We sell lighting controls to electricians and home owners in North America, who ask for several lamp circuits on one wall position without opening the wall.
We need a Wi-Fi light switch with four keys that takes the place of one ordinary switch.

1. Volume is 50,000 a year. Factory cost should be at most US$15 each.
2. It runs on 120 V AC, with a neutral in the box, on a 15 or 20 A branch.
3. It switches four circuits of LED or filament lamps, up to 5 A each and 10 A together, and may stay on for days.
4. An electrician connects line, neutral and four lamp wires, 14 or 12 AWG, with only a screwdriver. The wires come from the depth of the box.
5. It fits a moulded single-gang box to NEMA WD 6, 57 x 89 mm inside, with 6-32 screws 83.3 mm apart. The box's screw lugs, up to 32 mm wide, leave 75 mm between them. Stay within 50 mm of width and 20 mm behind the wall face, as the wires need the rest.
6. The cover is 114 x 70 mm, within 0.5 mm, like the plates it replaces. Nothing stands more than 14 mm off the wall.
7. Each key toggles its own circuit and shows its state. Wi-Fi does the same.
8. A press registers wherever it lands on a key. In the middle it takes 2 to 3 N. No point of a key moves more than 0.8 mm before the click.
9. A 50 N push on any key does no damage.
10. No fixings show from the front. The cover goes on by hand with at most 50 N, and comes off unharmed with a small screwdriver.
11. It is for dry rooms at 0 to 40 °C. No live part can be touched, cover on or off, and a fault inside must not set it alight.

---

## What the wall box leaves us

Heights below are from the wall face, positive into the room. The brief gives 20 mm behind the wall and 14 mm in front. Four mains circuits, a supply, a radio and four keys share that depth. The box's screw lugs limit the middle of the body to 75 mm of height, but its corners are free.

Three load cases matter:

- **Current:** 5 A a circuit and 10 A in the line, with the inrush of filament and LED lamps.
- **Push:** 50 N on a key, which must not pass through a small switch.
- **Heat:** lamps on for days, in a closed wall at up to 40 °C.

## Main choices

| Question | Chosen | Alternative | Why it loses |
|---|---|---|---|
| Switching the lamps | four relays | triacs | at about 1.2 V drop, 10 A makes 12 W of heat; four relay coils take 4 x 0.28 = 1.1 W |
| Boards | mains board behind, control board in front | one board | a relay's load pin would sit 1 mm from the top key's switch; I want 3 mm between line and neutral-side copper |
| Keys | floating, held at both ends | hinged at one long edge | 2 mm from the hinge, a 1.6 N switch behind the middle takes 1.6 x 7.75 / 2 = 6.2 N |
| Key springs | four tongues in one moulding | four wire springs | more parts to buy and place, and loose metal over a live board |
| Supply | not isolated, ground at neutral | isolated converter | a transformer and a wide isolation gap cost money and board area |
| Wall frame (yoke) | plastic | steel strap | needs an earth lead and shades the antenna |

The US$15 aim settles the supply and the springs. The price of the cheaper supply is that both boards count as live, so the plastic around them is the shock barrier.

## Fitting 15 mm relays into 20 mm

The relays stand upright, 7 mm wide at 7.2 mm pitch. Laid on their sides, the four would cover 4 x 15 x 20.3 = 1,218 mm² of a 41 x 64 mm board; upright they cover 568.

The power board's back face lies 1.1 mm behind the wall face. Relay 15, gap 0.4 and housing floor 1.5 bring the depth to 18 mm. Both ends of the housing step forward and leave the box more room for wires.

The housing is 45 mm wide and 70 mm high between its corner lugs. The case screws go into these lugs, beside the box's own, so they take no board area.

Wires enter six holes in the back, straight from the box. The terminal screws are reached through six 4 mm holes in the top end before the switch goes in.

## A key that clicks anywhere

Each cap has a lip at both ends behind the yoke's collar, which is its outward stop. A post at its middle stands on a tongue of the spring frame, over a 1.6 N tactile switch.

The tongue is 6.6 x 1.1 mm and is loaded 12.9 mm from its root. I estimate 1.5 N/mm, with the root's own give, still to be tested. It is moulded 0.4 mm high, so it holds the cap out with 0.4 x 1.5 = 0.6 N and stops rattle.

The click comes after 0.1 mm of play and 0.25 mm of switch travel:

- **Middle:** 1.6 + 0.75 x 1.5 = 2.7 N, at 0.35 mm.
- **Long edge:** the cap tips about the far edge of its lips, 6.9 mm from the middle. The finger is 14.5 mm from there, so it takes 2.7 x 6.9 / 14.5 = 1.3 N and moves 0.35 x 14.5 / 6.9 = 0.74 mm.

At 1.3 N, a brush of the hand may switch the lamps. A 2.6 N switch would bring the edge to 1.8 N, but the middle would take 2.6 + 0.75 x 1.5 = 3.7 N, over the brief's 3 N. The brief's limits come first.

The play has limits on both sides. With 0.2 mm, the edge would move 0.45 x 14.5 / 6.9 = 0.95 mm, over the brief's 0.8 mm. With none, the tongue would press the switch at rest: bent down 0.5 mm, its tip slopes by about 1.5 x 0.5 / 12.9 = 0.058, which makes 0.1 mm over the 1.75 mm from the post's near edge to the button's far one. Bent down 0.4 mm, it takes up 0.08 of the 0.1 mm of play.

Stray touches have to be tested, as do the force in the middle, which hangs on the tongue's estimated stiffness, the edge's movement, which has 0.06 mm to spare, and whether the mouldings ever hold a switch down at rest. The two limits leave the play only 0.08 to 0.13 mm, across yoke, cap, tongue, partition, board and switch. Before release their tolerances must be summed, with the switch's spread in force and travel; if they take more, the posts have to be matched to each unit or the switch changed.

## Where a hard push goes

Pushed in the middle, a key stops after 0.75 mm, when two feet of the tongue land on the control board, one each side of the switch. Pushed at a long edge, the cap's wall first lands on the spring frame, after 1.4 mm; the feet would land after 0.75 x 14.5 / 6.9 = 1.58 mm. Behind or close beside each switch, a rib or prop of the partition passes the push to the power board, which rests on eight ledges of the housing. The case screws carry it into the yoke.

With 50 N in the middle, the tongue spans 4.2 mm between its feet: 50 x 4.2 / 4 = 52.5 N·mm on 5 x 1.1² / 6 = 1.0 mm³ gives 52 MPa, against a yield of about 60 for polycarbonate.

## A cover without screws

Four barbs on the yoke catch by 0.6 mm in slots in the cover's ends. Each sits on a bridge of the yoke's rim, 21 mm long and 1.2 mm thick. Bending strain is 12 x 1.2 x 0.6 / 21² = 2 %. With a modulus of 2,300 MPa and a second moment of 0.33 mm⁴, each bridge pushes back with 192 x 2,300 x 0.33 x 0.6 / 21³ = 9.4 N, so on 30 degree ramps with friction of 0.3 the four take about 40 N.

The barbs' backs are square. To take the cover off, a screwdriver presses the two lower barbs in through their slots, and a notch between them gives a place to lift. The skirt ends 0.5 mm short of the wall, so a rough wall doesn't stop it from latching.

## Materials and processes

At 50,000 a year injection moulds pay. Flame-retardant polycarbonate (PC V0) goes round the live parts.

| Piece | Material | Process | What it asks of the shape |
|---|---|---|---|
| Yoke | PC V0 | injection moulding | flat back; windows under the bridges let the core reach the barbs |
| Faceplate | PC, white | injection moulding, a slide at each end | draft both ways from a crease |
| Housing | PC V0 | injection moulding, one slide | vents wrap the back edge and need no slide |
| Partition | PC V0 | injection moulding | 1.2 mm plate, drafted baffles |
| Spring frame | PC V0 | injection moulding | slits free the tongues; rounded roots |
| Four caps | PC V0 | injection moulding, heat staking | slim post and ring against sink marks |
| Four light pipes | PC, clear | injection moulding | slip fit; a tab that fits one way |
| Control board, 0.8 mm | FR4 | etched, reflowed on both sides | switches in front, radio behind |
| Power board, 1.6 mm | FR4 | etched, reflowed, selectively soldered | notches for the baffles |

**Bought:** four 5 A relays with a TV-5 lamp rating, four tactile switches, a six-pole 20 A terminal block, a 2 x 5 header and socket, and four 2.2 x 6.5 mm screws. Two 6-32 box screws are packed loose. The supply, the radio and the keys' LEDs aren't in the model yet.

## Order of assembly

1. Solder both boards, and stake the light pipes into the caps.
2. Lay the yoke face down. Drop in the caps, then the spring frame.
3. Put the control board on the partition's front pegs. Plug the power board on from behind; the partition's rear pegs enter it before the header's pins do.
4. Lay this stack in the yoke and put the housing over it.
5. Turn it over and drive the four case screws, which clamp the partition.
6. Test insulation, keys, radio and loads. Snap the cover on.

## Check against the brief

| Need | Verdict |
|---|---|
| 1 Volume, cost | processes suit 50,000 a year; not costed. The supply and the one-piece spring frame serve the aim |
| 2 Supply | terminals rated 20 A; supply still to be drawn and tested |
| 3 Lamps | relays rated 5 A, and TV-5 for filament inrush; this doesn't cover LED drivers, so the relay needs its maker's rating for 5 A of them or must give way to one that has it; heating at 10 A in a 40 °C wall to be tested |
| 4 Wiring | met: six clamps for 16 to 12 AWG |
| 5 Box | met: 45 wide, 18 deep, 70 high between the lugs, with 35.4 mm clear for the box's lugs |
| 6 Room side | met: 114 x 70; keys 11.9 off the wall |
| 7 Keys and Wi-Fi | one switch, relay and light pipe a key; LEDs and radio to be added, radio range to be tested |
| 8 Feel | not shown yet: by calculation it registers anywhere, with 2.7 N in the middle (limit 3) and 0.74 mm of edge movement (limit 0.8), but without tolerances; these to be summed, all three and stray touches to be tested |
| 9 Push | 52 MPa in the tongue in the middle; off-centre pushes and board flex to be tested |
| 10 Cover | no fixings show from the front, but the latch slots can be seen in both ends; about 40 N, to be tested with removal |
| 11 Safety | **missed**: an overloaded relay can overheat and start a fire; gaps round the keys are 0.3 to 0.5 mm; insulation and fire behaviour to be tested, also for the faceplate and the light pipes, which are not V0 |

A weak spot I accept:

- The corner lugs are 79.2 mm high over both ends, so the switch won't enter a 76 mm steel box.

## Relays that can overheat

There is no load fuse or current sensing; the branch breaker protects the lamp wires, not the relays. An overloaded relay could start a fire, so before release the line that feeds the relays needs a thermal cut-off beside them, its rating and place found by overload tests in a 40 °C wall. The model doesn't have this cut-off yet.

design.py (build123d, millimetres) builds the pieces and their assembly, and ends with product, the parts list, where each made piece names the folder of its shop programs. Its other words: bodies: what moves as one, the first standing still; joins: how the copies of a body hold; joints: a tree, each at 0 in the pose drawn; flexible: thin and springy; stops: copies that meet at the end of a range; followers: pushed along until they touch; order: each copy with the way it comes from, and how far; show: about six seconds of the product at work; stands: false if it is held, hung or bolted down; mounted: what a wall, door or bench holds; set: formed after fitting; limbs: a latch, tab or flap that bends as part of its piece; yearly: how many are made in a year; spec: the ratings, loads, sizes and flows of such a product.

FILE: design.py
"""Four-button in-wall smart light switch.

The pieces are drawn on the wall: x across, y up, z out into the room, the wall's face at z = 0.
"""
from math import atan, degrees, radians, tan

from build123d import *


DRAFT = 1
PLAY = 0.2  # between mouldings
UP = (Align.CENTER, Align.CENTER, Align.MIN)
DOWN = (Align.CENTER, Align.CENTER, Align.MAX)
FOOT = (Align.MIN, Align.CENTER, Align.MIN)

# Faceplate
PLATE_H, PLATE_R, PLATE_EDGE = 114, 6, 0.8
PLATE_W, PLATE_WALL = 70, 1.5
CREASE, RIM, SHOULDER, CROWN = 3.1, 7.2, 8.3, 8.7  # heights over the wall
FRONT_LEAN, BACK_LEAN = 6, 3  # of the edge, each way from the crease
LAND_W, LAND_H = 37, 67  # the flat round the keys
SKIRT_W, SKIRT_H, SKIRT_R = 66.6, 110.6, 4.3  # inside
OPENING_W = 33.3  # as in a decorator plate
BEZEL = CROWN - PLATE_WALL
STANDOFF, LEAD_IN = 0.5, 0.4  # the skirt's edge stays clear of a rough wall
SNAP_X, SLOT_W, SLOT_Z = 18, 7, 1.7  # slots in both ends, in which the yoke's barbs catch
STOP_X, STOP_Y, RIB = 4, 30, 1
PRY_W, PRY_DEEP = 8, 1.5

# Keys
KEYS, KEY_PITCH, KEY_GAP = 4, 15.8, 0.3
BEZEL_GAP = 0.5  # round the keys
KEY_Y = [((KEYS - 1) / 2 - i) * KEY_PITCH for i in range(KEYS)]
OPENING_H = KEYS * KEY_PITCH - KEY_GAP + 2 * BEZEL_GAP
CAP_W, CAP_H = OPENING_W - 2 * BEZEL_GAP, KEY_PITCH - KEY_GAP
CAP_CREST, CAP_SAG, CAP_BEVEL, CAP_EDGE = 11.9, 1.4, 1.6, 0.4
CAP_WALL = 1.5
LIP_W, LIP_OUT, LIP_T, LIP_Z, CAP_SKIRT = 13.8, 1.6, 1, 5.9, 7.2  # a lip at each end lies behind the yoke
POST_D, STUD_D, HEAD_D, HEAD_H = 1.6, 1.6, 2.6, 0.4  # the stud is heat-staked
PIPE_D, PIPE_X, PIPE_Y = 3.6, 10.5, -3.7
PIPE_SEAT, PIPE_FLANGE, PIPE_T, PIPE_TAB, PIPE_FOOT_D, PIPE_FOOT = 9.5, 4.8, 1, 4.2, 3, 7.3

# Housing
BODY_W, BODY_H, WALL = 45, 70, 1.5  # within the 45 x 70 of a single-gang device
LUG_H, EDGE_R = 79.2, 1  # the corner lugs need a moulded box, about 57 x 89 inside
BAY_TOP, BAY_BOTTOM, BAY_DEEP = 29.4, -22.6, 18
TOP_STEP, BOTTOM_STEP = 6.6, 12.9
HOOD_BOTTOM, HOOD_DEEP = -30.2, 15.9
HOOD_W, LUG_GAP = 41, 35.4
VENTS, VENT_PITCH, VENT_W, VENT_Y, VENT_FROM, FLUTE = 6, 4.7, 1.6, 3, 11.8, 0.4
VENT_WRAP = 4.2  # ends outside the power board's copper
SCREW_X, SCREW_Y, SCREW_HOLE, PILOT_D, PILOT_DEEP = 20.1, 36.8, 2.6, 1.8, 5.3
WIRE_D, FUNNEL_D, DRIVER_D, POCKET_W, POCKET_Y = 3.6, 4.4, 4, 36, 23.6  # wires enter from behind, the screwdriver from above
LEDGE_X, LEDGE_Y = 19.2, (29.5, 20.5, -14.5, -29.5)  # under the power board

# Yoke
YOKE_W, YOKE_H, YOKE_T = SKIRT_W - 2 * PLAY, SKIRT_H - 2 * PLAY, 2
YOKE_RIM, YOKE_RIM_W, RIM_CHAMFER = 4.4, 1.2, 0.7
BRIDGE_L, BARB_W, BARB, BARB_RAMP, CATCH = 21, 5.5, 0.6, 30, SLOT_Z + 0.1
ROOM_W, ROOM_H, ROOM_R, ROOM_Z = 44.2, 67.2, 3.9, 3.2  # takes the partition
KEY_ROOM_W, COLLAR_T, GUIDE_W = 36.2, 1.2, 1.7  # the collar round the keys is their outward stop
BOX_SCREWS, BOX_SLOT = 83.3, (7, 4)  # NEMA WD 6 single-gang box, 6-32 UNC truss-head screws
YOKE_RIB_X = 6.8

# Boards and partition
END_PLAY = 0.1  # of the power board in its seat
POWER_W, POWER_H, POWER_T, POWER_Z, BOARD_R = 41, 64, 1.6, -1.1, 2.3  # tall parts face the back
CONTROL_W, CONTROL_TOP, CONTROL_BOTTOM, CONTROL_T, CONTROL_Z = 29.4, 32, -28.3, 0.8, 3.8  # the antenna overhangs its lower edge
PARTITION_T, CROSS_RIBS, PROP_D = 1.2, ((23.7, 42), (10.1, 27)), 2  # ribs (height, length) and a prop lie behind the switches
GROOVE_W, GROOVE_FLOOR = 2, 1  # in the partition, over each row of relay and terminal pins
BAFFLE_X, BAFFLE_L, BAFFLE_T, BAFFLE_DEEP = 19.6, 30, 1.5, 16.1
PEG_D, CONTROL_PEGS, POWER_PEGS = 2, [(10.5, 27.4), (10.5, -4.2)], [(17.5, -29), (-17.5, 29)]
RADIO_AT = (7.6, -22.1)
WINDOWS = [((7.7, -25.3), (14.4, 19)), ((-3, -22.1), (4.4, 11.4))]  # (middle, size) for the radio and its chip parts

# Bought parts
SWITCH_L, SWITCH_W, SWITCH_H, SWITCH_BODY, SWITCH_BUTTON, SWITCH_SPAN, SWITCH_LEGS = 4.2, 3.2, 2.5, 1.6, 2.2, 4.6, 2.15
SWITCH_Z, SWITCH_PLAY, SWITCH_TRAVEL, SWITCH_SQUEEZE = CONTROL_Z + CONTROL_T, 0.1, 0.25, 0.4  # past the click its silicone stem is squeezed
KEY_STROKE = SWITCH_PLAY + SWITCH_TRAVEL + SWITCH_SQUEEZE
POLES, POLE_PITCH, POLE_DRILL, TERMINAL_Y = 6, 5.08, 1.3, 28.4
POLE_X = [(i - (POLES - 1) / 2) * POLE_PITCH for i in range(POLES)]
TERMINAL_BASE, TERMINAL_L, TERMINAL_H, CAGE_W, CAGE_L, WIRE_Y, CLAMP_Z = -6.4, 11, 12.5, 4.2, 5.6, -2.3, 5.5  # from its pins
PIN_L = 3.5  # of terminals and relays, as sold
RELAY_L, RELAY_W, RELAY_H, RELAY_PITCH, RELAY_Y, RELAY_DRILL = 20.3, 7, 15, 7.2, 2.2, 1.1
RELAY_X = [(i - (KEYS - 1) / 2) * RELAY_PITCH for i in range(KEYS)]
RELAY_PINS = [(-2.35, 0), (2.35, 0), (2.35, 11.5), (2.35, 18.5)]  # coil, coil, line, load
HEADER_P, HEADER_N, HEADER_W, HEADER_BAR, HEADER_PIN, SOCKET_H, HEADER_AT = 1.27, 5, 3.2, 1, 0.4, 2, (-11, -4.4)
HEADER_MATE, HEADER_FOOT, HEADER_WINDOW = 1.7, 2, (7.8, 7.4)
HEADER_PLACES = [Rot(0, 0, turn) * Pos(HEADER_P / 2, (i - (HEADER_N - 1) / 2) * HEADER_P) for turn in (0, 180) for i in range(HEADER_N)]
HEADER_NETS = ["RELAY1", "GND", "RELAY2", "GND", "RELAY3", "GND", "RELAY4", "+3V3", "ZERO", "+3V3"]

# Spring frame
FRAME_W, FRAME_H, FRAME_T, WELL_Z, SLIT = 29.8, 66.6, 1.2, 7.2, 1
ROOT_X, TIP_X, TONGUE_W, TONGUE_T, PRELOAD = -12.9, 2.5, 6.6, 1.1, 0.4
TONGUE_Z = SWITCH_Z + SWITCH_H + SWITCH_PLAY  # its tip's underside, as the key holds it down
FOOT_L, LAMP_WINDOW, LAMP_Y = 3, (3.6, 4), -2.4


def corners(x, y):
    return [(i * x, j * y) for i in (-1, 1) for j in (-1, 1)]


def block(w, h, r, z0, z1, x=0, y=0, draft=DRAFT, edge=0):
    """A block with corners of radius r that narrows from z0 to z1, where its edge may be rounded."""
    with BuildPart() as part:
        with BuildSketch(Plane.XY.offset(z0)):
            with Locations((x, y)):
                RectangleRounded(w, h, r)
        extrude(amount=z1 - z0, taper=draft)
        if edge:
            fillet(part.edges().filter_by_position(Axis.Z, z1 - 0.01, z1 + 0.01), edge)
    return part.part


def post(d, z0, z1):
    """A round post that narrows from z0 to z1, where it is d across."""
    with BuildPart() as part:
        with BuildSketch(Plane.XY.offset(z0)):
            Circle(d / 2 + abs(z1 - z0) * tan(radians(DRAFT)))
        extrude(amount=z1 - z0, taper=DRAFT)
    return part.part


def stake(z, set_):
    """The end of a stud behind z: its head as set, or the same plastic as moulded."""
    d = HEAD_D if set_ else STUD_D
    with BuildPart() as part:
        with BuildSketch(Plane.XY.offset(z)):
            Circle(d / 2)
        extrude(amount=-HEAD_H * (HEAD_D / d) ** 2)
    return part.part


def peg(z0, z1):
    """A peg that finds a board's hole with its pointed end, z1."""
    point = z1 + (0.5 if z1 < z0 else -0.5)
    with BuildPart() as part:
        with BuildSketch(Plane.XZ):
            Polygon((0, z0), (PEG_D / 2, z0), (PEG_D / 2 - 0.05, point), (PEG_D / 2 - 0.5, z1), (0, z1), align=None)
        revolve(axis=Axis.Z)
    return part.part


def plate_form(w, h, r, z0, lean, drop):
    """The faceplate's leaning edge from z0, and its crown lowered by drop."""
    narrow = (RIM - drop - z0) * tan(radians(lean))
    rim, land = Vector(w - 2 * narrow, h - 2 * narrow, r - narrow), Vector(LAND_W, LAND_H, 2)
    with BuildPart() as form:
        for size, z in ((rim, RIM), ((rim + land) / 2, SHOULDER), (land, CROWN)):
            with BuildSketch(Plane.XY.offset(z - drop)):
                RectangleRounded(*size)
        loft()
        add(block(w, h, r, z0, RIM - drop, draft=lean))
        fillet(form.edges().filter_by_position(Axis.Z, RIM - drop - 0.01, RIM - drop + 0.01), PLATE_EDGE)
    return form.part


def plate_room():
    return plate_form(SKIRT_W, SKIRT_H, SKIRT_R, 0, DRAFT, PLATE_WALL)


def make_faceplate():
    with BuildPart() as plate:
        add(plate_form(PLATE_W, PLATE_H, PLATE_R, CREASE, FRONT_LEAN, 0))
        add(block(PLATE_W, PLATE_H, PLATE_R, CREASE, STANDOFF, draft=BACK_LEAN, edge=PLATE_EDGE))
        add(plate_room(), mode=Mode.SUBTRACT)
        chamfer(plate.faces().sort_by(Axis.Z)[0].inner_wires()[0].edges(), LEAD_IN)
        add(block(OPENING_W, OPENING_H, 1, BEZEL, CROWN, draft=0), mode=Mode.SUBTRACT)
        with Locations(*[(x, y, SLOT_Z) for x, y in corners(SNAP_X, PLATE_H / 2)]):
            Box(SLOT_W, 4 * PLATE_WALL, CREASE - SLOT_Z, align=UP, mode=Mode.SUBTRACT)
        # ribs that land on the yoke's rim
        for x, y in corners(SKIRT_W / 2 - 0.5, STOP_Y):
            add(block(2, RIB + 0.1, 0.2, RIM - 1, YOKE_RIM, x, y))
        for x, y in corners(STOP_X, SKIRT_H / 2 - 0.5):
            add(block(RIB + 0.1, 2, 0.2, RIM - 1, YOKE_RIM, x, y))
        with Locations((0, -PLATE_H / 2)):  # pry notch
            Box(PRY_W, 4 * PLATE_WALL, PRY_DEEP, align=UP, mode=Mode.SUBTRACT)
    return plate.part


def cap_form(end, inset=0):
    """A key, crowned across its width; end 1 or -1 bevels its upper or lower edge."""
    radius = ((CAP_W / 2) ** 2 + CAP_SAG**2) / (2 * CAP_SAG)
    with BuildPart() as form:
        add(block(CAP_W - 2 * inset, CAP_H - 2 * inset, 0.6 if inset else 0.8, LIP_Z, CAP_CREST + 1))
        with Locations((0, 0, CAP_CREST - radius)):
            Cylinder(radius - inset, 2 * CAP_H, rotation=(90, 0, 0), mode=Mode.INTERSECT)
        fillet(form.faces().sort_by(Axis.Z)[-1].edges(), CAP_EDGE)
        if end:
            bevel = Plane((0, end * (CAP_H / 2 - CAP_BEVEL), CAP_CREST), z_dir=(0, end, 1))
            split(bisect_by=bevel.offset(-inset), keep=Keep.BOTTOM)
    return form.part


def cap_room(end):
    """Inside a key and under its long edges: only its ends go down to the lips."""
    with BuildPart() as room:
        add(cap_form(end, CAP_WALL))
        Box(CAP_W - 2 * LIP_T, KEY_PITCH + 2, CAP_SKIRT, align=UP)
    return room.part


def make_cap(end=0, set_=True):
    with BuildPart() as cap:
        add(cap_form(end))
        add(cap_room(end), mode=Mode.SUBTRACT)
        with Locations(*[(side * (CAP_W + LIP_OUT - LIP_T) / 2, 0, LIP_Z) for side in (-1, 1)]):
            Box(LIP_T + LIP_OUT, LIP_W, LIP_T, align=DOWN)
        ceiling = CAP_CREST - CAP_WALL + 0.1
        add(post(POST_D, ceiling, TONGUE_Z + TONGUE_T))  # presses the tongue onto the switch
        with BuildSketch(Plane.XY.offset(PIPE_SEAT)):  # the light pipe's seat: a thin ring and a rib, against sink
            with Locations((PIPE_X, PIPE_Y)):
                Circle(PIPE_D / 2 + RIB)
                Rectangle(PIPE_TAB, RIB, align=(Align.MAX, Align.CENTER))
        extrude(amount=ceiling - PIPE_SEAT)
        with Locations((PIPE_X - PIPE_TAB, PIPE_Y)):  # stud for its tab
            add(stake(PIPE_SEAT - PIPE_T, set_))
            with Locations((0, 0, ceiling)):
                Cylinder(STUD_D / 2, ceiling - PIPE_SEAT + PIPE_T, align=DOWN)
        with Locations((PIPE_X, PIPE_Y, PIPE_SEAT)):
            Cylinder(PIPE_D / 2, CAP_CREST, align=UP, mode=Mode.SUBTRACT)
    return cap.part


def make_top_cap(set_=True):
    return make_cap(1, set_)


def make_middle_cap(set_=True):
    return make_cap(0, set_)


def make_bottom_cap(set_=True):
    return make_cap(-1, set_)


def make_light_pipe():
    """Its tab goes over the cap's stud, so that it fits one way only."""
    with BuildPart() as pipe:
        with Locations((0, 0, PIPE_SEAT)):
            Cylinder((PIPE_D - PLAY) / 2, CAP_CREST, align=UP)
        with Locations((-PIPE_X, -PIPE_Y)):
            add(cap_form(0), mode=Mode.INTERSECT)  # flush with the key's face
        with BuildSketch(Plane.XY.offset(PIPE_SEAT)):
            Rectangle(PIPE_FLANGE, PIPE_FLANGE)
            with Locations((-PIPE_TAB / 2, 0)):
                SlotCenterToCenter(PIPE_TAB, STUD_D + 2)
            with Locations((-PIPE_TAB, 0)):
                Circle((STUD_D + 0.1) / 2, mode=Mode.SUBTRACT)
        extrude(amount=-PIPE_T)
        add(post(PIPE_FOOT_D, PIPE_SEAT - PIPE_T, PIPE_FOOT))
    return pipe.part


def tongue_room(rise=0):
    """What lies under a tongue as it is moulded, up to rise above its underside."""
    root, tip = SWITCH_Z + 0.6 + rise, TONGUE_Z + PRELOAD + rise
    with BuildPart() as room:
        with BuildSketch(Plane.XZ):
            Polygon((ROOT_X, SWITCH_Z), (TIP_X, SWITCH_Z), (TIP_X, tip), (-TIP_X, tip), (ROOT_X, root), align=None)
        extrude(amount=TONGUE_W, both=True)
        add(block(FRAME_W, TONGUE_W, 1, SWITCH_Z, CAP_CREST), mode=Mode.INTERSECT)
    return room.part


def tongue():
    """Its two feet straddle the switch."""
    with BuildPart() as part:
        add(tongue_room(TONGUE_T) - tongue_room())
        with Locations(*[(0, y * (TONGUE_W - TONGUE_T) / 2, TONGUE_Z + PRELOAD) for y in (-1, 1)]):
            Box(FOOT_L, TONGUE_T + 0.2, TONGUE_Z - KEY_STROKE - SWITCH_Z, align=DOWN)
        add(tongue_room(TONGUE_T), mode=Mode.INTERSECT)
    return part.part


def make_spring_frame():
    """Covers the control board, its ends under the yoke's collar. A tongue over each switch holds its key out, and stops it with two feet on the board."""
    face, length, middle = SWITCH_Z + FRAME_T, TIP_X + SLIT - ROOT_X, (TIP_X + SLIT + ROOT_X) / 2
    leaf = tongue()
    with BuildPart() as frame:
        add(block(FRAME_W, FRAME_H, 1, SWITCH_Z, face, draft=0))
        with Locations(*[(0, y) for y in KEY_Y]):
            add(block(length + 2.2, TONGUE_W + 2 * SLIT + 2.2, 1, face, WELL_Z, middle))  # a well stiffens the tongue's root
            with Locations((middle, 0)):
                Box(length, TONGUE_W + 2 * SLIT, WELL_Z, align=UP, mode=Mode.SUBTRACT)
            add(leaf)
            add(block(*LAMP_WINDOW, 0.8, SWITCH_Z, face, PIPE_X, LAMP_Y, draft=0), mode=Mode.SUBTRACT)
        with Locations(*CONTROL_PEGS):
            Cylinder((PEG_D + PLAY) / 2, face, align=UP, mode=Mode.SUBTRACT)
        roots = frame.edges().filter_by(Axis.Y).filter_by_position(Axis.X, ROOT_X - 0.01, ROOT_X + 0.01)
        fillet(roots.filter_by_position(Axis.Z, SWITCH_Z + 0.1, WELL_Z - 0.1), 0.4)
    return frame.part


def yoke_room():
    return block(ROOM_W, ROOM_H, ROOM_R, 0, ROOM_Z) + block(KEY_ROOM_W, ROOM_H, 1.2, 0, LIP_Z)


def bridge_windows():
    """Under and behind the rim at each barb, so that it springs there."""
    with BuildPart() as windows:
        with Locations(*corners(SNAP_X, YOKE_H / 2)):
            Box(BRIDGE_L, 2 * YOKE_RIM_W, CATCH, align=UP)
        with Locations(*corners(SNAP_X, YOKE_H / 2 - 1.5 * YOKE_RIM_W)):
            Box(BRIDGE_L, YOKE_RIM_W, YOKE_T, align=UP)
    return windows.part


def make_yoke():
    wall = 2 * YOKE_RIM_W
    with BuildPart() as yoke:
        add(block(YOKE_W, YOKE_H, SKIRT_R - PLAY, 0, YOKE_RIM))
        chamfer(yoke.faces().sort_by(Axis.Z)[-1].edges(), RIM_CHAMFER)
        add(block(YOKE_W - wall, YOKE_H - wall, SKIRT_R - PLAY - YOKE_RIM_W, YOKE_T, YOKE_RIM, draft=0), mode=Mode.SUBTRACT)
        with Locations((-YOKE_RIB_X, 0), (YOKE_RIB_X, 0)):
            Box(YOKE_RIM_W, YOKE_H - wall, YOKE_RIM, align=UP)
        add(block(ROOM_W + wall, ROOM_H + wall, ROOM_R + YOKE_RIM_W, 0, YOKE_RIM))
        add(block(KEY_ROOM_W + wall, ROOM_H + wall, wall, 0, LIP_Z + COLLAR_T, edge=0.6))
        add(yoke_room(), mode=Mode.SUBTRACT)
        add(block(OPENING_W, OPENING_H, 1, LIP_Z, LIP_Z + COLLAR_T, draft=0), mode=Mode.SUBTRACT)
        with GridLocations((OPENING_W + KEY_ROOM_W) / 2 + 0.2, KEY_PITCH, 2, KEYS + 1):  # guides between the keys' lips
            add(block((KEY_ROOM_W - OPENING_W) / 2 + 0.2, GUIDE_W, 0.2, LIP_Z, ROOM_Z + PLAY))
        rim, tip = YOKE_H / 2 - 0.1, SKIRT_H / 2 + BARB
        for x in (-SNAP_X, SNAP_X):  # barbs: ramped to go on, square to stay on
            with BuildSketch(Plane.YZ.offset(x)):
                Polygon((rim, CATCH), (tip, CATCH), (tip, CATCH + 0.2), (rim, CATCH + 0.2 + (tip - rim) / tan(radians(BARB_RAMP))), align=None)
                mirror(about=Plane.YZ)
            extrude(amount=BARB_W / 2, both=True)
        add(bridge_windows(), mode=Mode.SUBTRACT)
        with BuildSketch():
            with Locations((0, BOX_SCREWS / 2), (0, -BOX_SCREWS / 2)):
                SlotOverall(*BOX_SLOT)
            with Locations(*corners(SCREW_X, SCREW_Y)):
                Circle(SCREW_HOLE / 2)
        extrude(amount=YOKE_T, mode=Mode.SUBTRACT)
    return yoke.part


def housing_form(inset=0):
    """The stepped body; with an inset, the room inside it."""
    end, edge = (BODY_H / 2, 0.4) if inset else (LUG_H / 2, EDGE_R)
    steps = [(BODY_W, 0, end, TOP_STEP), (BODY_W, -end, 0, BOTTOM_STEP), (BODY_W, BAY_BOTTOM, BAY_TOP, BAY_DEEP), (HOOD_W, HOOD_BOTTOM, BODY_H / 2, HOOD_DEEP)]
    with BuildPart() as form:
        for w, y0, y1, deep in steps:
            add(block(w - 2 * inset, y1 - y0 - 2 * inset, edge + 0.4, 0, inset - deep, y=(y0 + y1) / 2, edge=edge))
        add(block(POCKET_W + 2 * inset, 10, 0.5 + inset, inset - HOOD_DEEP, -BAY_DEEP, y=POCKET_Y - inset + 5, draft=-DRAFT), mode=Mode.SUBTRACT)  # round the wire holes
        if not inset:  # clear of the box's screw lugs
            for y in (-1, 1):
                add(block(LUG_GAP, 10, 0.5, 0, -BAY_DEEP, y=y * (BODY_H / 2 + 5), draft=-DRAFT), mode=Mode.SUBTRACT)
    return form.part


def housing_room():
    with BuildPart() as room:
        add(housing_form(WALL))
        with Locations(*[(side * (LEDGE_X + WALL), y) for side in (-1, 1) for y in LEDGE_Y]):  # ledges
            add(block(2 * WALL, RIB + 0.3, 0.2, -BAY_DEEP, POWER_Z, draft=DRAFT / 2), mode=Mode.SUBTRACT)
    return room.part

def make_housing():
    vents = [VENT_Y + (i - (VENTS - 1) / 2) * VENT_PITCH for i in range(VENTS)]
    with BuildPart() as housing:
        add(housing_form())
        add(housing_room(), mode=Mode.SUBTRACT)
        for y in vents:
            for x in (-BODY_W / 2, BODY_W / 2):
                add(block(2 * VENT_WRAP, VENT_W + 0.1, 0.1, -BAY_DEEP, -VENT_FROM, x, y), mode=Mode.SUBTRACT)
            with Locations((0, y, -BAY_DEEP)):
                Box(BODY_W - VENT_WRAP, VENT_W - 0.1, FLUTE, align=UP, mode=Mode.SUBTRACT)
        for x, y in corners(SCREW_X, SCREW_Y):
            floor = TOP_STEP if y > 0 else BOTTOM_STEP
            with Locations((x, y)):
                Cylinder(PILOT_D / 2, PILOT_DEEP, align=DOWN, mode=Mode.SUBTRACT)
                if floor > PILOT_DEEP + 2 * WALL:  # cored from behind
                    add(post(2.2, -floor, -PILOT_DEEP - WALL), mode=Mode.SUBTRACT)
        with Locations(*[(x, TERMINAL_Y + WIRE_Y, -HOOD_DEEP) for x in POLE_X]):
            Cone(FUNNEL_D / 2, WIRE_D / 2, WALL, align=UP, mode=Mode.SUBTRACT)
        with Locations(*[(x, BODY_H / 2 - WALL / 2, POWER_Z - CLAMP_Z) for x in POLE_X]):
            Cylinder(DRIVER_D / 2, 2 * WALL, rotation=(90, 0, 0), mode=Mode.SUBTRACT)
    return housing.part


def partition_room():
    """Under the partition's raised middle, for the pins and flat parts of the power board."""
    with BuildPart() as room:
        add(block(FRAME_W - 2 * PARTITION_T, ROOM_H, 0.1, ROOM_Z - PARTITION_T, CONTROL_Z - PARTITION_T, draft=0))
        for row in (TERMINAL_Y, *{RELAY_Y + y for _, y in RELAY_PINS}):
            add(block(FRAME_W - 2 * GROOVE_FLOOR, GROOVE_W, 0.1, ROOM_Z - PARTITION_T, CONTROL_Z - GROOVE_FLOOR, y=row, draft=0))
    return room.part


def make_partition():
    """A tray that the yoke clamps on the housing's mouth. It carries the control board and keeps the power board on its ledges."""
    w, h, r = ROOM_W - 2 * PLAY, ROOM_H - 2 * PLAY, ROOM_R - PLAY
    under, seat = CONTROL_Z - PARTITION_T, POWER_Z + POWER_T + END_PLAY
    with BuildPart() as partition:
        add(block(w, h, r, ROOM_Z - PARTITION_T, ROOM_Z, draft=0))
        with Locations((0, 0, ROOM_Z)):
            Box(FRAME_W, h, CONTROL_Z - ROOM_Z, align=UP)
        add(partition_room(), mode=Mode.SUBTRACT)
        for middle, size in (*WINDOWS, (HEADER_AT, HEADER_WINDOW)):
            with Locations(middle):
                Box(*size, CONTROL_Z, align=UP, mode=Mode.SUBTRACT)
        with BuildSketch():  # rim
            RectangleRounded(w, h, r)
            RectangleRounded(POWER_W + 2 * PLAY, POWER_H + 2 * PLAY, BOARD_R + PLAY, mode=Mode.SUBTRACT)
            with Locations((0, VENT_Y)):
                Rectangle(w, BAFFLE_L + 2, mode=Mode.SUBTRACT)
        extrude(amount=under)
        with BuildSketch(Plane.XY.offset(seat)):  # ribs and prop
            for y, length in CROSS_RIBS:
                with Locations((0, y)):
                    Rectangle(length, PARTITION_T)
            with Locations((-0.2, KEY_Y[3] - 1)):
                Rectangle(PARTITION_T, KEY_PITCH)
            with Locations((0, KEY_Y[2])):
                Circle(PROP_D / 2)
        extrude(amount=under - seat)
        for x in (-BAFFLE_X, BAFFLE_X):
            add(block(BAFFLE_T, BAFFLE_L, 0.3, ROOM_Z - PARTITION_T, -BAFFLE_DEEP, x, VENT_Y, DRAFT / 2))
        with Locations(*CONTROL_PEGS):
            add(peg(CONTROL_Z, SWITCH_Z + FRAME_T))
        with Locations(*POWER_PEGS):  # these enter before the header's pins do
            add(peg(ROOM_Z - PARTITION_T, POWER_Z - 1.5))
    return partition.part


def make_power_board():
    """Seen from its relays' side, so that x runs the other way."""
    with BuildPart() as board:
        with BuildSketch() as outline:
            RectangleRounded(POWER_W, POWER_H, BOARD_R)
            with Locations((-POWER_W / 2, VENT_Y), (POWER_W / 2, VENT_Y)):  # the baffles pass here
                Rectangle(POWER_W - 2 * BAFFLE_X + BAFFLE_T + 2 * PLAY, BAFFLE_L + 1, mode=Mode.SUBTRACT)
            fillet(outline.vertices().filter_by_position(Axis.Y, VENT_Y - BAFFLE_L / 2 - 1, VENT_Y + BAFFLE_L / 2 + 1), 0.8)
            with Locations(*[(x, TERMINAL_Y) for x in POLE_X]):
                Circle(POLE_DRILL / 2, mode=Mode.SUBTRACT)
            with Locations(*[(relay + x, RELAY_Y + y) for relay in RELAY_X for x, y in RELAY_PINS]):
                Circle(RELAY_DRILL / 2, mode=Mode.SUBTRACT)
            with Locations(*[(-x, y) for x, y in POWER_PEGS]):
                Circle((PEG_D + 0.3) / 2, mode=Mode.SUBTRACT)
        extrude(amount=POWER_T)
    return board.part


def make_control_board():
    with BuildPart() as board:
        with BuildSketch():
            with Locations((0, (CONTROL_TOP + CONTROL_BOTTOM) / 2)):
                RectangleRounded(CONTROL_W, CONTROL_TOP - CONTROL_BOTTOM, 1)
            with Locations(*CONTROL_PEGS):
                Circle((PEG_D + PLAY) / 2, mode=Mode.SUBTRACT)
        extrude(amount=CONTROL_T)
    return board.part


def make_switch_body():
    with BuildPart() as body:
        Box(SWITCH_L, SWITCH_W, SWITCH_BODY, align=UP)
        with GridLocations(1, SWITCH_LEGS, 1, 2):
            Box(SWITCH_SPAN, 0.55, 0.6, align=UP)
        with Locations((0, 0, SWITCH_BODY)):
            Cylinder(SWITCH_BUTTON / 2 + 0.1, 2.4, mode=Mode.SUBTRACT)
    return body.part


def make_switch_button():
    with BuildPart() as button:
        with Locations((0, 0, SWITCH_H)):
            Cylinder(SWITCH_BUTTON / 2, SWITCH_H - SWITCH_BODY + 0.5, align=DOWN)
        chamfer(button.faces().sort_by(Axis.Z)[-1].edges(), 0.15)
    return button.part


def make_terminal_housing():
    with BuildPart() as housing:
        with Locations((0, TERMINAL_BASE + TERMINAL_L / 2)):
            Box(POLES * POLE_PITCH, TERMINAL_L, TERMINAL_H, align=UP)
        with GridLocations(POLE_PITCH, 1, POLES, 1):
            with Locations((0, WIRE_Y, CLAMP_Z - 3)):
                Box(CAGE_W, CAGE_L, 6, align=UP, mode=Mode.SUBTRACT)
                Cylinder(WIRE_D / 2 + 0.2, TERMINAL_H, align=UP, mode=Mode.SUBTRACT)
            with Locations((0, TERMINAL_L / 2, CLAMP_Z)):
                Cylinder(2, TERMINAL_L, rotation=(90, 0, 0), mode=Mode.SUBTRACT)
            Cylinder(0.55, 2 * CLAMP_Z, mode=Mode.SUBTRACT)
    return housing.part


def make_terminal_clamps():
    with BuildPart() as clamps:
        with GridLocations(POLE_PITCH, 1, POLES, 1):
            with Locations((0, WIRE_Y, CLAMP_Z)):
                Box(CAGE_W, CAGE_L, 6)
                Box(CAGE_W - 1.1, CAGE_L - 2.4, 6, mode=Mode.SUBTRACT)
                Cylinder(1.5, CAGE_L, rotation=(-90, 0, 0), align=UP, mode=Mode.SUBTRACT)
            with Locations((0, 0, -PIN_L)):
                Cylinder(0.5, PIN_L + CLAMP_Z - 3, align=UP)
    return clamps.part


def make_terminal_screws():
    with BuildPart() as screws:
        with GridLocations(POLE_PITCH, 1, POLES, 1):
            with Locations(Location((0, WIRE_Y + CAGE_L / 2, CLAMP_Z), (-90, 0, 0))):
                Cylinder(1.5, 3.5, align=DOWN)
                Cylinder(1.9, 1.8, align=UP)
                with Locations((0, 0, 1.8)):
                    Box(4, 0.6, 1.6, mode=Mode.SUBTRACT)
    return screws.part


def make_relay_case():
    with BuildPart() as case:
        with Locations((0, RELAY_PINS[-1][1] / 2)):
            Box(RELAY_W, RELAY_L, RELAY_H, align=UP)
        add(make_relay_pins(), mode=Mode.SUBTRACT)
    return case.part


def make_relay_pins():
    with BuildPart() as pins:
        with Locations(*[(x, y, -PIN_L) for x, y in RELAY_PINS]):
            Cylinder(RELAY_DRILL / 2 - 0.15, PIN_L + 2, align=UP)
    return pins.part


def make_header_pin():
    with BuildPart() as pin:
        Box(HEADER_PIN, HEADER_PIN, HEADER_BAR + HEADER_MATE, align=UP)
        Box(HEADER_FOOT, HEADER_PIN, 0.3, align=FOOT)
    return pin.part


def make_header_bar():
    with BuildPart() as bar:
        Box(HEADER_W, HEADER_N * HEADER_P, HEADER_BAR, align=UP)
        with Locations(*HEADER_PLACES):
            add(make_header_pin(), mode=Mode.SUBTRACT)
    return bar.part


def make_socket_contact():
    with BuildPart() as contact:
        Box(2 * HEADER_PIN, 2 * HEADER_PIN, SOCKET_H - HEADER_PIN, align=UP)
        Box(HEADER_FOOT, HEADER_PIN, 0.3, align=FOOT)
        with Locations((0, 0, 0.3)):
            Box(HEADER_PIN, HEADER_PIN, SOCKET_H, align=UP, mode=Mode.SUBTRACT)
    return contact.part


def make_socket_strip():
    with BuildPart() as strip:
        Box(HEADER_W, HEADER_N * HEADER_P, SOCKET_H, align=UP)
        with Locations(*HEADER_PLACES):
            Box(2 * HEADER_PIN, 2 * HEADER_PIN, SOCKET_H - HEADER_PIN, align=UP, mode=Mode.SUBTRACT)
            Box(HEADER_FOOT, HEADER_PIN, 0.3, align=FOOT, mode=Mode.SUBTRACT)
            with Locations((0, 0, SOCKET_H)):
                Cone(0.3, 0.58, HEADER_PIN, align=DOWN, mode=Mode.SUBTRACT)  # leads the pin in
    return strip.part


def make_case_screw():
    with BuildPart() as screw:
        with BuildSketch(Plane.XZ):
            Polygon((0, -6.5), (0.2, -6.5), (1.1, -4.7), (1.1, 0), (2.1, 0), (2.1, 1.1), (1.4, 1.8), (0, 1.8), align=None)
        revolve(axis=Axis.Z)
        with Locations((0, 0, 1.8)):
            Box(2.2, 0.5, 2, mode=Mode.SUBTRACT)
            Box(0.5, 2.2, 2, mode=Mode.SUBTRACT)
    return screw.part


# The keys face -x and the housing points to +x.
ON_WALL = Plane((0, 0, PLATE_H / 2), x_dir=(0, -1, 0), z_dir=(-1, 0, 0)).location
AT_KEY = [ON_WALL * Pos(0, y) for y in KEY_Y]
AT_SWITCH = [key * Pos(0, 0, SWITCH_Z) for key in AT_KEY]
AT_TERMINAL = ON_WALL * Pos(0, TERMINAL_Y, POWER_Z) * Rot(0, 180, 0)
AT_RELAY = [ON_WALL * Pos(-x, RELAY_Y, POWER_Z) * Rot(0, 180, 0) for x in RELAY_X]
AT_HEADER = ON_WALL * Pos(*HEADER_AT, CONTROL_Z) * Rot(0, 180, 0)
AT_SOCKET = ON_WALL * Pos(*HEADER_AT, POWER_Z + POWER_T)

if __name__ == "__main__":
    middle_cap, light_pipe, case_screw = make_middle_cap(), make_light_pipe(), make_case_screw()
    switch_body, switch_button = make_switch_body(), make_switch_button()
    relay_case, relay_pins = make_relay_case(), make_relay_pins()
    header_pin, socket_contact = make_header_pin(), make_socket_contact()
    assembly = Compound(children=[
        ON_WALL * make_yoke(),  # Yoke-1
        ON_WALL * make_faceplate(),  # Faceplate-1
        ON_WALL * make_housing(),  # Housing-1
        ON_WALL * make_partition(),  # Partition-1
        ON_WALL * make_spring_frame(),  # Spring frame-1
        AT_KEY[0] * make_top_cap(),  # Top cap-1
        *[key * middle_cap for key in AT_KEY[1:-1]],  # Middle cap
        AT_KEY[-1] * make_bottom_cap(),  # Bottom cap-1
        *[key * Pos(PIPE_X, PIPE_Y) * light_pipe for key in AT_KEY],  # Light pipe
        ON_WALL * Pos(0, 0, CONTROL_Z) * make_control_board(),  # Control board-1
        *[place * switch_body for place in AT_SWITCH],  # Tactile switch body
        *[place * switch_button for place in AT_SWITCH],  # Tactile switch button
        AT_HEADER * make_header_bar(),  # Pin header bar-1
        *[AT_HEADER * place * header_pin for place in HEADER_PLACES],  # Pin header pin
        ON_WALL * Pos(0, 0, POWER_Z + POWER_T) * Rot(0, 180, 0) * make_power_board(),  # Power board-1
        AT_SOCKET * make_socket_strip(),  # Socket strip-1
        *[AT_SOCKET * place * socket_contact for place in HEADER_PLACES],  # Socket contact
        AT_TERMINAL * make_terminal_housing(),  # Terminal block housing-1
        AT_TERMINAL * make_terminal_clamps(),  # Terminal block clamps-1
        AT_TERMINAL * make_terminal_screws(),  # Terminal block screws-1
        *[place * relay_case for place in AT_RELAY],  # Relay case
        *[place * relay_pins for place in AT_RELAY],  # Relay pins
        *[ON_WALL * Pos(x, y, YOKE_T) * case_screw for x, y in corners(SCREW_X, SCREW_Y)],  # Case screw
    ])

N = range(1, KEYS + 1)
CAPS = ["Top cap-1", "Middle cap-1", "Middle cap-2", "Bottom cap-1"]
HEADER_PINS, SOCKET_CONTACTS = ([f"{name}-{n + 1}" for n in range(2 * HEADER_N)] for name in ("Pin header pin", "Socket contact"))
FRONT, BACK = [-1, 0, 0], [1, 0, 0]
WHITE = "#e9e9eb plastic"
SWITCH = "tactile switch 4.2 x 3.2 x 2.5, surface mount, silicone stem, 1.6 N"
TERMINAL = "terminal block, 6 poles, pcb 5.08 mm, wires enter square to the board, 16 to 12 AWG, 300 V, 20 A"
RELAY = "pcb relay for lamps 20.3 x 7 x 15, one AgSnO2 make contact 5 A 250 V AC, TV-5 (78 A inrush), coil 12 V 280 mW"
HEADER = "board-to-board pin header 2x5 at 1.27 mm, surface mount, bar 1 thick"
SOCKET = "board-to-board socket 2x5 at 1.27 mm, surface mount, 2 high"
CLAMP_Y = WIRE_Y + CAGE_L / 2

product = {
    "name": "Four-button in-wall smart light switch",
    "yearly": 50000,
    "pieces": {
        "Yoke": {"folder": "yoke", "material": "PC V0", "finish": WHITE},
        "Faceplate": {"folder": "faceplate", "material": "PC", "finish": WHITE},
        "Housing": {"folder": "housing", "material": "PC V0", "finish": WHITE},
        "Partition": {"folder": "partition", "material": "PC V0", "finish": WHITE},
        "Spring frame": {"folder": "spring_frame", "material": "PC V0", "finish": WHITE, "flexible": True},
        "Top cap": {"folder": "top_cap", "material": "PC V0", "finish": WHITE, "set": True},
        "Middle cap": {"folder": "middle_cap", "material": "PC V0", "finish": WHITE, "set": True},
        "Bottom cap": {"folder": "bottom_cap", "material": "PC V0", "finish": WHITE, "set": True},
        "Light pipe": {"folder": "light_pipe", "material": "PC", "finish": "clear"},
        "Control board": {"folder": "control_board", "material": "FR4", "finish": "white plastic"},
        "Power board": {"folder": "power_board", "material": "FR4", "finish": "green plastic"},
        "Tactile switch body": {"bought": SWITCH, "material": "pa6", "finish": "black plastic", "grams": 0.05},
        "Tactile switch button": {"bought": SWITCH, "material": "silicone", "finish": "grey plastic", "grams": 0.006},
        "Terminal block housing": {"bought": TERMINAL, "material": "pa66", "finish": "green plastic", "grams": 3},
        "Terminal block clamps": {"bought": TERMINAL, "material": "brass, tinned", "finish": "tin", "grams": 3.9,
                                  "threads": [{"male": False, "d": 3, "pitch": 0.5, "from": [x, CLAMP_Y - 1.2, CLAMP_Z], "to": [x, CLAMP_Y, CLAMP_Z]} for x in POLE_X]},
        "Terminal block screws": {"bought": TERMINAL, "material": "zinc steel", "finish": "zinc steel", "grams": 2,
                                  "threads": [{"male": True, "d": 3, "pitch": 0.5, "from": [x, CLAMP_Y - 3.5, CLAMP_Z], "to": [x, CLAMP_Y, CLAMP_Z]} for x in POLE_X]},
        "Relay case": {"bought": RELAY, "material": "pbt, glass-filled", "finish": "black plastic", "grams": 4},
        "Relay pins": {"bought": RELAY, "material": "copper, tinned", "finish": "tin", "grams": 0.1},
        "Pin header bar": {"bought": HEADER, "material": "pa6 or pbt, glass-filled", "finish": "black plastic", "grams": 0.03},
        "Pin header pin": {"bought": HEADER, "material": "brass, gold flash", "finish": "gold", "grams": 0.005},
        "Socket strip": {"bought": SOCKET, "material": "pbt, glass-filled", "finish": "black plastic", "grams": 0.05},
        "Socket contact": {"bought": SOCKET, "material": "phosphor bronze, gold flash", "finish": "gold", "grams": 0.008},
        "Case screw": {"bought": "TAPPING 2.2x6.5"},
    },
    "bodies": {"frame": ["Yoke-1"], **{f"cap {n}": [cap, f"Light pipe-{n}"] for n, cap in zip(N, CAPS)}, **{f"plunger {n}": [f"Tactile switch button-{n}"] for n in N}},
    "joins": [
        ["Faceplate-1", "Yoke-1", "snap"],
        *[[cap, f"Light pipe-{n}", "stake"] for n, cap in zip(N, CAPS)],
        *[[f"Tactile switch body-{n}", "Control board-1", "solder"] for n in N],
        *[[pin, "Control board-1", "solder"] for pin in HEADER_PINS],
        *[[pins, "Power board-1", "solder"] for pins in (*SOCKET_CONTACTS, "Terminal block clamps-1", *[f"Relay pins-{n}" for n in N])],
    ],
    # Pressed off its middle, a key tips about the far lip instead of sliding
    "joints": [
        *[{"name": f"key {n}", "type": "slide", "on": "frame", "moves": f"cap {n}", "at": (key * Pos(0, 0, LIP_Z)).position, "axis": BACK, "range": [0, KEY_STROKE]} for n, key in zip(N, AT_KEY)],
        *[{"name": f"click {n}", "type": "slide", "on": "frame", "moves": f"plunger {n}", "at": (place * Pos(0, 0, SWITCH_H)).position, "axis": BACK, "range": [0, SWITCH_TRAVEL + SWITCH_SQUEEZE]}
          for n, place in zip(N, AT_SWITCH)]],
    # The tongues are drawn as moulded, their preload deep in the caps' posts.
    "limbs": [{"name": f"tongue {n}", "of": "Spring frame-1", "box": [[ROOT_X + 0.5, y - (TONGUE_W + SLIT) / 2, SWITCH_Z], [TIP_X + SLIT / 2, y + (TONGUE_W + SLIT) / 2, CAP_CREST]],
               "at": (ON_WALL * Pos(ROOT_X, y, SWITCH_Z + 1.1)).position, "axis": [0, 0, 1], "range": [0, degrees(atan((PRELOAD + KEY_STROKE) / -ROOT_X))]}
              for n, y in zip(N, KEY_Y)],
    "followers": [*[{"joint": f"tongue {n}", "between": [f"tongue {n}", cap], "toward": -1} for n, cap in zip(N, CAPS)],
                  *[{"joint": f"click {n}", "between": [f"Tactile switch button-{n}", f"tongue {n}"], "toward": -1} for n in N]],
    "stops": [{"joint": f"key {n}", "at": 0, "between": [cap, "Yoke-1"]} for n, cap in zip(N, CAPS)],
    "order": [  # face down, until the case screws go in
        {"put": ["Yoke-1"]},
        *[step for n, cap in zip(N, CAPS) for step in (
            {"group": f"key {n}", "steps": [{"put": [cap]}, {"put": [f"Light pipe-{n}"], "from": BACK, "travel": 10}]},
            {"put": [f"@key {n}"], "from": BACK, "travel": 15})],
        {"put": ["Spring frame-1"], "from": BACK, "travel": 15},
        {"group": "boards", "steps": [
            {"put": ["Partition-1"]},
            {"group": "control", "steps": [
                {"put": ["Control board-1"]},
                *[{"put": [f"Tactile switch body-{n}", f"Tactile switch button-{n}"], "from": FRONT, "travel": 10} for n in N],
                {"put": ["Pin header bar-1", *HEADER_PINS], "from": BACK, "travel": 10}]},
            {"put": ["@control"], "from": FRONT, "travel": 10},
            {"group": "power", "steps": [
                {"put": ["Power board-1"]},
                {"put": ["Socket strip-1", *SOCKET_CONTACTS], "from": FRONT, "travel": 10},
                {"put": [f"Terminal block {part}-1" for part in ("housing", "clamps", "screws")], "from": BACK, "travel": 10},
                *[{"put": [f"Relay case-{n}", f"Relay pins-{n}"], "from": BACK, "travel": 15} for n in N]]},
            {"put": ["@power"], "from": BACK, "travel": 25}]},
        {"put": ["@boards"], "from": BACK, "travel": 15},
        {"put": ["Housing-1"], "from": BACK, "travel": 25},
        {"put": [f"Case screw-{n}" for n in N], "from": FRONT, "travel": 20},
        {"put": ["Faceplate-1"], "from": FRONT, "travel": 15},
    ],
    "show": [
        {"move": {"key 1": KEY_STROKE}, "seconds": 0.5}, {"light": True, "seconds": 0.5}, {"move": {"key 1": 0}, "seconds": 0.5},
        *[{"move": {f"key {n}": stroke}, "seconds": 0.7} for n in N[1:] for stroke in (KEY_STROKE, 0)],
    ],
    # The watts are its own use, with all relays on; it switches 5 A a channel and 10 A in all
    "spec": {"volts": 120, "watts": 2, "ip": 20, "size": [CAP_CREST + BAY_DEEP, PLATE_W, PLATE_H], "mates": [["Yoke-1", f"holes {BOX_SCREWS}"]],
             "work": [{"drive": f"key {n}", "by": "finger", "out": f"click {n}", "travel": SWITCH_TRAVEL, "newtons": 1.6} for n in N],
             "loads": [{"on": CAPS[1], "newtons": 50, "way": BACK}]},  # a finger's full force, on any key
    "stands": False,
    "mounted": ["Yoke-1"],  # by two box screws, packed loose
}
